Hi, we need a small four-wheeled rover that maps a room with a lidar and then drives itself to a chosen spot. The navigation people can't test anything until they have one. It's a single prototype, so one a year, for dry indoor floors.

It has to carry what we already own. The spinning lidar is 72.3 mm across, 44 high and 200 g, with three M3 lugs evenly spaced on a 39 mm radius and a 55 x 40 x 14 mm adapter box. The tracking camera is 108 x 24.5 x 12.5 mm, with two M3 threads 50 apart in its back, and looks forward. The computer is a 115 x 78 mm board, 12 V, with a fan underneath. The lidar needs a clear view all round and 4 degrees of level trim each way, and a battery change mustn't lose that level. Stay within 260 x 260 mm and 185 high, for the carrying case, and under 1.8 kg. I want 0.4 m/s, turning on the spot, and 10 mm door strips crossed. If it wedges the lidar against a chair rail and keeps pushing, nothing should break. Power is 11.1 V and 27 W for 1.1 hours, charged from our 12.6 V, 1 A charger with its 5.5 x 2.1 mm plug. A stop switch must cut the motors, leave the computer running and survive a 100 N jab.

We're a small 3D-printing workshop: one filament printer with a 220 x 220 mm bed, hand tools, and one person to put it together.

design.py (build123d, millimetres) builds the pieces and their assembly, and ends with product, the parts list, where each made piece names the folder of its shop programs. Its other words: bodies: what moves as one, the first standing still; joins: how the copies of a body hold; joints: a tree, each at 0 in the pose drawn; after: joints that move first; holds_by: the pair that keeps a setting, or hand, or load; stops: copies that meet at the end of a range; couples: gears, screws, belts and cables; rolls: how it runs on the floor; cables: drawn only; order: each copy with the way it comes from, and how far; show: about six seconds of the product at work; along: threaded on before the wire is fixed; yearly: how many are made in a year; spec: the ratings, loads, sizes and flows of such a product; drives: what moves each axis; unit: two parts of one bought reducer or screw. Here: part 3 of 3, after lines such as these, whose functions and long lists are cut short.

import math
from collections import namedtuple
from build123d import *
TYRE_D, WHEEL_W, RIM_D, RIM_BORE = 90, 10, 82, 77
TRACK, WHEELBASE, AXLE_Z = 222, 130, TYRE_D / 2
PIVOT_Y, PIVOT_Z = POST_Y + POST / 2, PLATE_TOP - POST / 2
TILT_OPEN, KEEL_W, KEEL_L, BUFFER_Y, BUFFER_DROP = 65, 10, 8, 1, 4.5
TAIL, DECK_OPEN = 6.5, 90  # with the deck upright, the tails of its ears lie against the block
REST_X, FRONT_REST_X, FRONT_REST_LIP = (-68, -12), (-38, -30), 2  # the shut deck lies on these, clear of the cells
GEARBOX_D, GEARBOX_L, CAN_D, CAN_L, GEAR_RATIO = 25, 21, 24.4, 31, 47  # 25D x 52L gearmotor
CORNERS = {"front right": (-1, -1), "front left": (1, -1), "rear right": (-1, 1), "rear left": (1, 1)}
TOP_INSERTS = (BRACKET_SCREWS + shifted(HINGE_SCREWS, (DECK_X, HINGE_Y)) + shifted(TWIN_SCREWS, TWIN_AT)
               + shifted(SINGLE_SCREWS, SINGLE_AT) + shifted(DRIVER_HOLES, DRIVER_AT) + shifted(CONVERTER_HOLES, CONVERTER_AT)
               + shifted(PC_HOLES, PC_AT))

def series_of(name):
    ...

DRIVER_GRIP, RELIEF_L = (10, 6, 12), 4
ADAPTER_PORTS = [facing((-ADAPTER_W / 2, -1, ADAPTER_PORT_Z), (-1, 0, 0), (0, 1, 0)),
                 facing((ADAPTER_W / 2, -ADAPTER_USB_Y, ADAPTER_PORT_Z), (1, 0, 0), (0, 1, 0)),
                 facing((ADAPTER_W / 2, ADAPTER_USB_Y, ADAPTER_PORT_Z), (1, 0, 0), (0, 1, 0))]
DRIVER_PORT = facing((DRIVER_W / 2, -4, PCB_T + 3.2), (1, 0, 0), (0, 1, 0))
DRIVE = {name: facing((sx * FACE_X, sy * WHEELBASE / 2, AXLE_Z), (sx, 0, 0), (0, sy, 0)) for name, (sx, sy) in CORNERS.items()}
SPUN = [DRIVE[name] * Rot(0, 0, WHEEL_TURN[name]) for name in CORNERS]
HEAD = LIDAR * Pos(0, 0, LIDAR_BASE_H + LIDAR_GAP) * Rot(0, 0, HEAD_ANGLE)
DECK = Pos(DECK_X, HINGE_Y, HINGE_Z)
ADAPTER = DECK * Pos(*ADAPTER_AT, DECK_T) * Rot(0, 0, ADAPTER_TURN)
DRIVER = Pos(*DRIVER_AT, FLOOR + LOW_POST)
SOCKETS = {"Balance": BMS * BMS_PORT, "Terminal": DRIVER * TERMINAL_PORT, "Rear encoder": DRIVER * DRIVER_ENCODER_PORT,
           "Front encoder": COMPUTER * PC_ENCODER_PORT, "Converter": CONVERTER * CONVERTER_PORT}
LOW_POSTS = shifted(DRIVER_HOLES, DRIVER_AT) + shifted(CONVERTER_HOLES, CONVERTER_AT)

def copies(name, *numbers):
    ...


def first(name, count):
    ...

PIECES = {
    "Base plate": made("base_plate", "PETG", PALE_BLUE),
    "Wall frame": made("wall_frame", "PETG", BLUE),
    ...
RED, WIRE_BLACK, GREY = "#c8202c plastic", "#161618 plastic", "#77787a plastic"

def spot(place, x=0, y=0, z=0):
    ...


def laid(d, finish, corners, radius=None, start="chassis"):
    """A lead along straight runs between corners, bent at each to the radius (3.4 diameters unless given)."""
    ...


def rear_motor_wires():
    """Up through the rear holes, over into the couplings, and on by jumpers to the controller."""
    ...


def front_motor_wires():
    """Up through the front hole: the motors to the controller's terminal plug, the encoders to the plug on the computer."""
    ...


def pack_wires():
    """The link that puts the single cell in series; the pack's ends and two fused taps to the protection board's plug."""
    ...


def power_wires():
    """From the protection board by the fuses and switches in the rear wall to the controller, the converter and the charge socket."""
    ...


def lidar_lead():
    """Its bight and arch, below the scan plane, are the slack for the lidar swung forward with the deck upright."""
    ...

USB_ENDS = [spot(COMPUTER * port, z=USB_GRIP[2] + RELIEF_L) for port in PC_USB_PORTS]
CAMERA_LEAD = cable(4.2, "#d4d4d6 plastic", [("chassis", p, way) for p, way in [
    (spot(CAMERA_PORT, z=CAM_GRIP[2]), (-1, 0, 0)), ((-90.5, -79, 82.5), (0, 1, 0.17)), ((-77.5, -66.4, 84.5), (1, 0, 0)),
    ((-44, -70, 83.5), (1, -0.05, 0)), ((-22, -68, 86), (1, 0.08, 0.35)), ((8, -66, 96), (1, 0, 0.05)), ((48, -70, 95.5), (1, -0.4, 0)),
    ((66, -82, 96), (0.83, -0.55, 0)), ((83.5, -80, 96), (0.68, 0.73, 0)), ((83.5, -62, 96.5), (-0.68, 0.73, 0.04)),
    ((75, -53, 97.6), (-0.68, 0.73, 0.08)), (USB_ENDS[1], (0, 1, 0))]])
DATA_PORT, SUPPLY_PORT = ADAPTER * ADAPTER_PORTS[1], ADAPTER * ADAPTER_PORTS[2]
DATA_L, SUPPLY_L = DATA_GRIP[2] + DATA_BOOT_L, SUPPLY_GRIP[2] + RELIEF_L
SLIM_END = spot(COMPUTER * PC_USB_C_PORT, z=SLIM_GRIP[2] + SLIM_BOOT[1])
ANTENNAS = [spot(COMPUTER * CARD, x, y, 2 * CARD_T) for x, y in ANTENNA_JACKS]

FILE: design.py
# Rails. Power wires are 18 AWG, and end in ferrules or in insulated 4.8 mm push-on terminals, two wires to one where they branch.
#   PACK 11.1 V (9 to 12.6), 6.9 A with the motors stalled: three 18650 cells in series -> 10 A leaf contacts -> protection board
#   CHARGE 12.6 V, 1 A from a plug-in 3S lithium-ion charger: charge socket (recessed pin) -> 2 A fuse -> protection board -> pack.
#   +12V, 4 A: main switch -> step-up/step-down converter -> barrel plug -> computer and its fan (1.7 A with the camera and the lidar).
#       It holds 12 V when a stall pulls an empty pack down to 8 V.
#   VMOT 11.1 V, 4.4 A at stall: main switch -> red stop switch -> motor controller. The switch cuts all four motors.
#   LOGIC 11.1 V, 0.1 A: main switch -> the controller's logic, which goes on counting after a stop, and shorts the windings.
#   USB C 5 V, 1.5 A: computer -> black braided lead -> lidar adapter -> lidar and its motor (1 A at start).
#   USB A 5 V, 0.9 A each: computer -> camera (white braided lead), and data to the lidar (grey lead) and the controller (black lead).
# Motors: channel 1 drives both right motors, channel 2 both left ones (red and black wires, 2.2 A at stall). Each channel is
#   limited to 2.5 A, under the couplings' 3 A. Braking is electric.
# Encoders (green, blue, yellow, white): the rear pair to the controller's two inputs, the front pair to the computer, which raises
#   a side's speed when its front wheel lags. Each motor comes off by its own plug.
CABLES = [
    CAMERA_LEAD, *lidar_lead(), *rear_motor_wires(), *front_motor_wires(), *pack_wires(), *power_wires(),
    # The loops of the adapter's two leads are slack for the deck. Their braid is drawn smooth
    laid(3.5, GREY, [spot(DATA_PORT, z=DATA_L), (14, 11, 110), (44, -18, 110), (USB_ENDS[2].X + 8, -8, 107), (USB_ENDS[2].X, 26, USB_ENDS[2].Z), USB_ENDS[2]], 13, "deck"),
    laid(4.2, "#303134 plastic", [spot(SUPPLY_PORT, z=SUPPLY_L), (-6, 27, 107), (14, 20, 104), (46, 14, 103), (46, -10, 101), (SLIM_END.X, -10, 100),
                                  (SLIM_END.X, 20, 97.5), SLIM_END], 13, "deck"),
    laid(3.5, WIRE_BLACK, [spot(DRIVER * DRIVER_PORT, z=DRIVER_GRIP[2]), (6, 37, 78.8), (26, 13, 77), (78, 13, 72), (78, -30, 71), (70, -52, 71),
                           (50, -66, 74.5), (USB_ENDS[0].X, -64, 77), (USB_ENDS[0].X, -58, 98.1), USB_ENDS[0]], 11),
    laid(1.1, "#b4b4b0 plastic", [ANTENNAS[0], (16.5, 84, 103.5), (17, 93, 98), (8, 90, 93.5), (-2, 86.5, 94.5), (-34, 86, 97), (-39.5, 86, 115), (-35.5, 86, 121)], 9),  # antenna
    laid(1.1, "#b4b4b0 plastic", [ANTENNAS[1], (12, 87, 102.5), (10, 93, 96.5), (3.8, 93.2, 96), (-8, 98, 97), (-12, 89, 101), (-3, 82, 95.5)], 3.5),  # second antenna
]

# ---- Motion

WHEELS = [f"{name} wheel" for name in CORNERS]
ROTORS = [f"{name} rotor" for name in CORNERS]
CRADLES = ["Motor cradle-1", "Mirrored motor cradle-1", "Mirrored motor cradle-2", "Motor cradle-2"]
HUBS, CAPS = first("Wheel hub", 4), [*first("Front cap", 2), *first("Rear cap", 2)]
OUTWARD = [[sx, 0, 0] for sx, _ in CORNERS.values()]
ABOVE, BELOW, FRONT, REAR, LEFT, RIGHT = [0, 0, 1], [0, 0, -1], [0, -1, 0], [0, 1, 0], [1, 0, 0], [-1, 0, 0]
BAY_HOLDERS = ["Twin holder-1", "Twin holder-1", "Single holder-1"]
ADAPTER_PLUGS = ["Lidar plug-1", "Data plug-1", "Supply plug-1"]
WALL_FITTINGS = ["Main switch-1", "Stop switch-1", *first("Fuse holder", 2)]


def along(place, x=0, y=0, z=1):
    return [round(v, 4) for v in spot(place, x, y, z) - place.position]


def put(names, way, travel=30, **more):
    return {"put": [names] if isinstance(names, str) else names, "from": way, "travel": travel, **more}


def plug_in(name):
    return put(f"{name} plug-1", along(SOCKETS[name]), series_of(name).high)


def drive_steps(k):
    """The motor gets its cap and hub on the bench, and slides into its cradle from outside; the tie then draws the cradle shut."""
    n, out, pair = k + 1, OUTWARD[k], (2 * (k % 2) + 1, 2 * (k % 2) + 2)
    face, nose = ("Face screw", "Nose screw") if k < 2 else ("Rear face screw", "Rear nose screw")
    return [
        {"group": f"drive {n}", "steps": [
            {"put": [f"{name}-{n}" for name in ("Gearbox", "Output shaft", "Motor can", "Motor rotor", "Encoder")]},
            put(CAPS[k], out), put(copies(face, *pair), out),
            put(HUBS[k], out), put(f"Set screw-{n}", along(SPUN[k], 0, 1, 0), 15)]},
        put(f"@drive {n}", out, 80), put(copies(nose, *pair), out), {"put": [f"Cable tie-{n}"], "in_place": "tied"},
        put(f"Drive plug-{n}", [-out[0], 0, 0], 8)]


def wheel_steps(k):
    n = k + 1
    return [{"group": f"wheel {n}", "steps": [{"put": [f"Wheel-{n}"]}, put(f"Tyre-{n}", OUTWARD[k], 15)]},
            put(f"@wheel {n}", OUTWARD[k]), put(copies("Wheel screw", 2 * n - 1, 2 * n), OUTWARD[k])]


ORDER = [
    {"put": ["Base plate-1"]}, put(first("Floor insert", len(TOP_INSERTS)), ABOVE, 10), put(first("Pad insert", 8), BELOW, 10),
    put("Level insert-1", ABOVE, 10),
    {"group": "level screw", "steps": [{"put": ["Level screw-1"]}, put("Level nut-1", BELOW, 15)]}, put("@level screw", ABOVE, 15),
    *(step for k in range(4) for step in [
        {"group": f"cradle {k + 1}", "steps": [{"put": [CRADLES[k]]}, put(copies("Cradle insert", 2 * k + 1, 2 * k + 2), OUTWARD[k], 10)]},
        put(f"@cradle {k + 1}", BELOW)]),
    put(first("Pad screw", 8), BELOW),
    *(step for k in range(4) for step in drive_steps(k)),
    {"group": "frame", "steps": [
        {"put": ["Wall frame-1"]}, put(WALL_FITTINGS, REAR),
        {"group": "camera", "steps": [
            {"put": ["Camera frame-1", "Camera back-1", "Camera window-1", *first("Lens ring", 2), *first("Camera lens", 2)]},
            put("Camera plug-1", RIGHT, 10)]},
        put("@camera", ABOVE), put(first("Camera screw", 2), REAR)]},
    put(first("Dowel", 2), ABOVE, 10), put("@frame", ABOVE),
    {"put": ["Lidar bracket-1"], "path": [[0, 5, 0], [0, 0, 40]]}, put(first("Bracket screw", 2), ABOVE, 20),
    {"group": "carrier", "steps": [{"put": ["Cell carrier-1"]}, put("Protection board-1", REAR, 10)]}, put("@carrier", ABOVE),
    {"put": ["Twin holder-1", *first("Cell spring", 2), *first("Cell contact", 2), "Cell strap-1"], "path": [[0, FRONT_REST_LIP, 0], [0, 0, 40]]},
    put(["Single holder-1", "Cell spring-3", "Cell contact-3"], ABOVE),
    put(first("Holder screw", 4), ABOVE), plug_in("Balance"),
    put(first("Tap fuse", 2), ABOVE),  # these hang in the balance taps
    {"group": "hinge", "steps": [
        {"put": ["Hinge block-1"]}, put("Hinge insert-1", RIGHT, 10), put("Hinge insert-2", LEFT, 10)]},
    put("@hinge", ABOVE), put(first("Block screw", 2), ABOVE),
    put(first("Low standoff", len(LOW_POSTS)), ABOVE), put(first("Tall standoff", 4), ABOVE),
    put(["Motor controller-1", "Converter-1"], ABOVE), put(first("Board screw", len(LOW_POSTS)), ABOVE),
    plug_in("Terminal"), plug_in("Rear encoder"), plug_in("Converter"), put("Controller plug-1", LEFT, 7),
    put(first("Cell", 3), ABOVE),
    {"group": "deck", "steps": [
        {"put": ["Deck-1"]}, put("Knob insert-1", BELOW, 10), put("Knob screw-1", ABOVE), put("Lidar adapter-1", ABOVE),
        *(put(name, along(ADAPTER * port), 10) for name, port in zip(ADAPTER_PLUGS, ADAPTER_PORTS))]},
    put("@deck", ABOVE),
    *(step for k, way in ((1, RIGHT), (2, LEFT)) for step in [
        {"group": f"hinge pin {k}", "steps": [{"put": [f"Hinge screw-{k}"]},
                                              *(put(f"{name}-{k}", [-way[0], 0, 0], 16) for name in ("Hinge washer", "Hinge sleeve", "Friction ring"))]},
        put(f"@hinge pin {k}", way, 16)]),
    put(["Computer board-1", "Computer cooler-1", "Radio card-1", "Computer header-1", *first("USB socket", 3)], ABOVE),
    put(first("Computer screw", 4), ABOVE), plug_in("Front encoder"), put([*first("USB plug", 3), "Slim plug-1", "Barrel plug-1"], FRONT, 11),
    put([*first("Jumper coupling", 2), "Charge socket-1", "Wire nut-1"], ABOVE, 60),  # these hang on their leads, and the socket's lead is tied to the floor
    {"put": ["Lead tie-1"], "in_place": "tied"},

    {"group": "lidar", "steps": [
        {"put": ["Lidar plate-1"]}, put("Pivot insert-1", RIGHT, 10), put("Pivot insert-2", LEFT, 10), put(first("Lug insert", 3), ABOVE, 10),
        put("Level magnet-1", BELOW, 10),
        put(["Lidar base-1", "Lidar head-1", *first("Lidar lens", 2)], ABOVE), put(first("Lug screw", 3), ABOVE, 50)]},
    put("@lidar", ABOVE), *(put(f"Pivot {name}-{k}", way, 20) for name in ("sleeve", "screw") for k, way in ((1, RIGHT), (2, LEFT))),
    *(step for k in range(4) for step in wheel_steps(k)),
    put(["Charge fuse-1", "Pack fuse-1"], REAR, 15),  # the power comes on last
]

product = {
    "name": "Four-wheeled lidar rover",
    "yearly": 1,
    "pieces": PIECES,
    "bodies": {
        "chassis": ["Base plate-1"],
        **{WHEELS[k]: [HUBS[k], *(f"{name}-{k + 1}" for name in ("Output shaft", "Set screw", "Wheel", "Tyre")),
                       *copies("Wheel screw", 2 * k + 1, 2 * k + 2)] for k in range(4)},
        **{ROTORS[k]: [f"Motor rotor-{k + 1}"] for k in range(4)},
        "lidar plate": ["Lidar plate-1", "Lidar base-1", *first("Pivot insert", 2), *first("Pivot screw", 2), *first("Pivot sleeve", 2),
                        *first("Lug insert", 3), *first("Lug screw", 3), "Level magnet-1"],
        "lidar head": ["Lidar head-1", *first("Lidar lens", 2)],
        "deck": ["Deck-1", "Knob insert-1", "Knob screw-1", "Lidar adapter-1", *ADAPTER_PLUGS],
    },
    "joins": [
        *([name, "Base plate-1", "glue"] for name in ("Wall frame-1", *first("Dowel", 2))),
        ["Protection board-1", "Cell carrier-1", "glue"], ["Lidar adapter-1", "Deck-1", "glue"],  # double-sided tape
        ["Level magnet-1", "Lidar plate-1", "glue"],
        # The inserts are knurled and melted in
        *([name, "Base plate-1", "press"] for name in first("Floor insert", len(TOP_INSERTS)) + first("Pad insert", 8) + ["Level insert-1"]),
        *([name, "Lidar plate-1", "press"] for name in first("Pivot insert", 2) + first("Lug insert", 3)),
        *([name, "Hinge block-1", "press"] for name in first("Hinge insert", 2)),
        *([f"Cradle insert-{k + 1}", CRADLES[k // 2], "press"] for k in range(8)), ["Knob insert-1", "Deck-1", "press"],
        # Medium thread-locker, which a key undoes
        ["Knob screw-1", "Knob insert-1", "glue"], *([f"{name} screw-{k}", f"{name} insert-{k}", "glue"] for name in ("Pivot", "Hinge") for k in (1, 2)),
        *([f"Set screw-{k + 1}", HUBS[k], "glue"] for k in range(4)),
        *([f"Cable tie-{k + 1}", CRADLES[k], "tie"] for k in range(4)), ["Lead tie-1", "Base plate-1", "tie"],
        *([f"Tyre-{k}", f"Wheel-{k}", "press"] for k in range(1, 5)),  # stretched over the rim
        *([name, "Wall frame-1", "snap"] for name in WALL_FITTINGS),
        *([f"Cell-{k + 1}", holder, "snap"] for k, holder in enumerate(BAY_HOLDERS)),
        *([f"{name}-{k + 1}", holder, "crimp"] for k, holder in enumerate(BAY_HOLDERS)
          for name in ("Cell spring", "Cell contact")),  # staked by the holders' maker
        *([name, "Computer board-1", "solder"] for name in ("Computer header-1", "USB socket-3")),
        *([name, "Computer board-1", "solder"] for name in ("Computer cooler-1", "Radio card-1")),
        # Plugs and fuses are held by their contact springs, and pull out by hand
        *([name, "Lidar adapter-1", "press"] for name in ADAPTER_PLUGS),
        *([f"USB plug-{k}", f"USB socket-{k}", "press"] for k in (1, 2, 3)),
        ["Camera plug-1", "Camera frame-1", "press"], ["Barrel plug-1", "Computer board-1", "press"], ["Controller plug-1", "Motor controller-1", "press"],
        ["Slim plug-1", "Computer board-1", "press"], ["Converter plug-1", "Converter-1", "press"],
        ["Charge fuse-1", "Fuse holder-1", "press"], ["Pack fuse-1", "Fuse holder-2", "press"],
        *([f"Drive plug-{k}", f"Encoder-{k}", "press"] for k in range(1, 5)),
        *([f"{name} plug-1", "Motor controller-1", "press"] for name in ("Terminal", "Rear encoder")),
        ["Balance plug-1", "Protection board-1", "press"], ["Front encoder plug-1", "Computer board-1", "press"],
    ],
    "joints": [
        *({"name": name, "type": "hinge", "on": "chassis", "moves": name, "at": list(place.position), "axis": [1, 0, 0]}
          for names in (WHEELS, ROTORS) for name, place in zip(names, DRIVE.values())),
        {"name": "lidar tilt", "type": "hinge", "on": "chassis", "moves": "lidar plate", "at": [0, PIVOT_Y, PIVOT_Z], "axis": [1, 0, 0],
         "range": [0, TILT_OPEN]},  # its weight keeps it on either stop, and at level the magnet does too
        {"name": "lidar spin", "type": "hinge", "on": "lidar plate", "moves": "lidar head", "at": list(HEAD.position), "axis": [0, 0, 1]},
        {"name": "deck", "type": "hinge", "on": "chassis", "moves": "deck", "at": list(DECK.position), "axis": [-1, 0, 0],
         "range": [0, DECK_OPEN], "after": {"lidar tilt": TILT_OPEN}, "holds_by": ["Friction ring-1", "Deck-1"]},
    ],
    "stops": [{"joint": "lidar tilt", "at": 0, "between": ["Level magnet-1", "Level screw-1"]},
              {"joint": "lidar tilt", "at": TILT_OPEN, "between": ["Lidar plate-1", "Lidar bracket-1"]},
              {"joint": "deck", "at": 0, "between": ["Deck-1", "Cell carrier-1"]},
              {"joint": "deck", "at": DECK_OPEN, "between": ["Deck-1", "Hinge block-1"]}],
    "couples": [{"follows": ROTORS[k], "drive": WHEELS[k], "ratio": GEAR_RATIO, "between": [f"Motor rotor-{k + 1}", f"Output shaft-{k + 1}"], "unit": True}
                for k in range(4)],
    "drives": [  # the wheels' rating is a quarter of stall; the lidar motor's torque is an estimate
        *({"joint": WHEELS[k], "by": [f"Motor can-{k + 1}", f"Motor rotor-{k + 1}"], "rated": 0.15, "peak": 0.6, "speed": 720, "brake": False} for k in range(4)),
        {"joint": "lidar spin", "by": ["Lidar base-1", "Lidar head-1"], "rated": 0.005, "peak": 0.015, "speed": 4320, "brake": False},
    ],
    "rolls": {"along": FRONT, "wheels": [[WHEELS[k], f"Tyre-{k + 1}"] for k in range(4)]},
    "cables": CABLES,
    "order": ORDER,
    "show": [
        {"move": {"lidar tilt": TILT_OPEN}, "seconds": 0.7}, {"move": {"lidar tilt": 0}, "seconds": 0.7},
        {"move": {"lidar spin": 360}, "seconds": 0.8, "steady": True},
        {"move": {"roll": 300, "lidar spin": 1440}, "seconds": 2.2}, {"move": {"roll": 0, "lidar spin": 2520}, "seconds": 2.2},
    ],
    "spec": {"size": [TRACK + WHEEL_W, WHEELBASE + TYRE_D, 168], "grams": 1750,
             "volts": 11.1, "watts": 27, "run_hours": 1.1,  # with the converter's losses
             "loads": [{"on": "Stop switch-1", "newtons": 100, "way": FRONT}]},
}
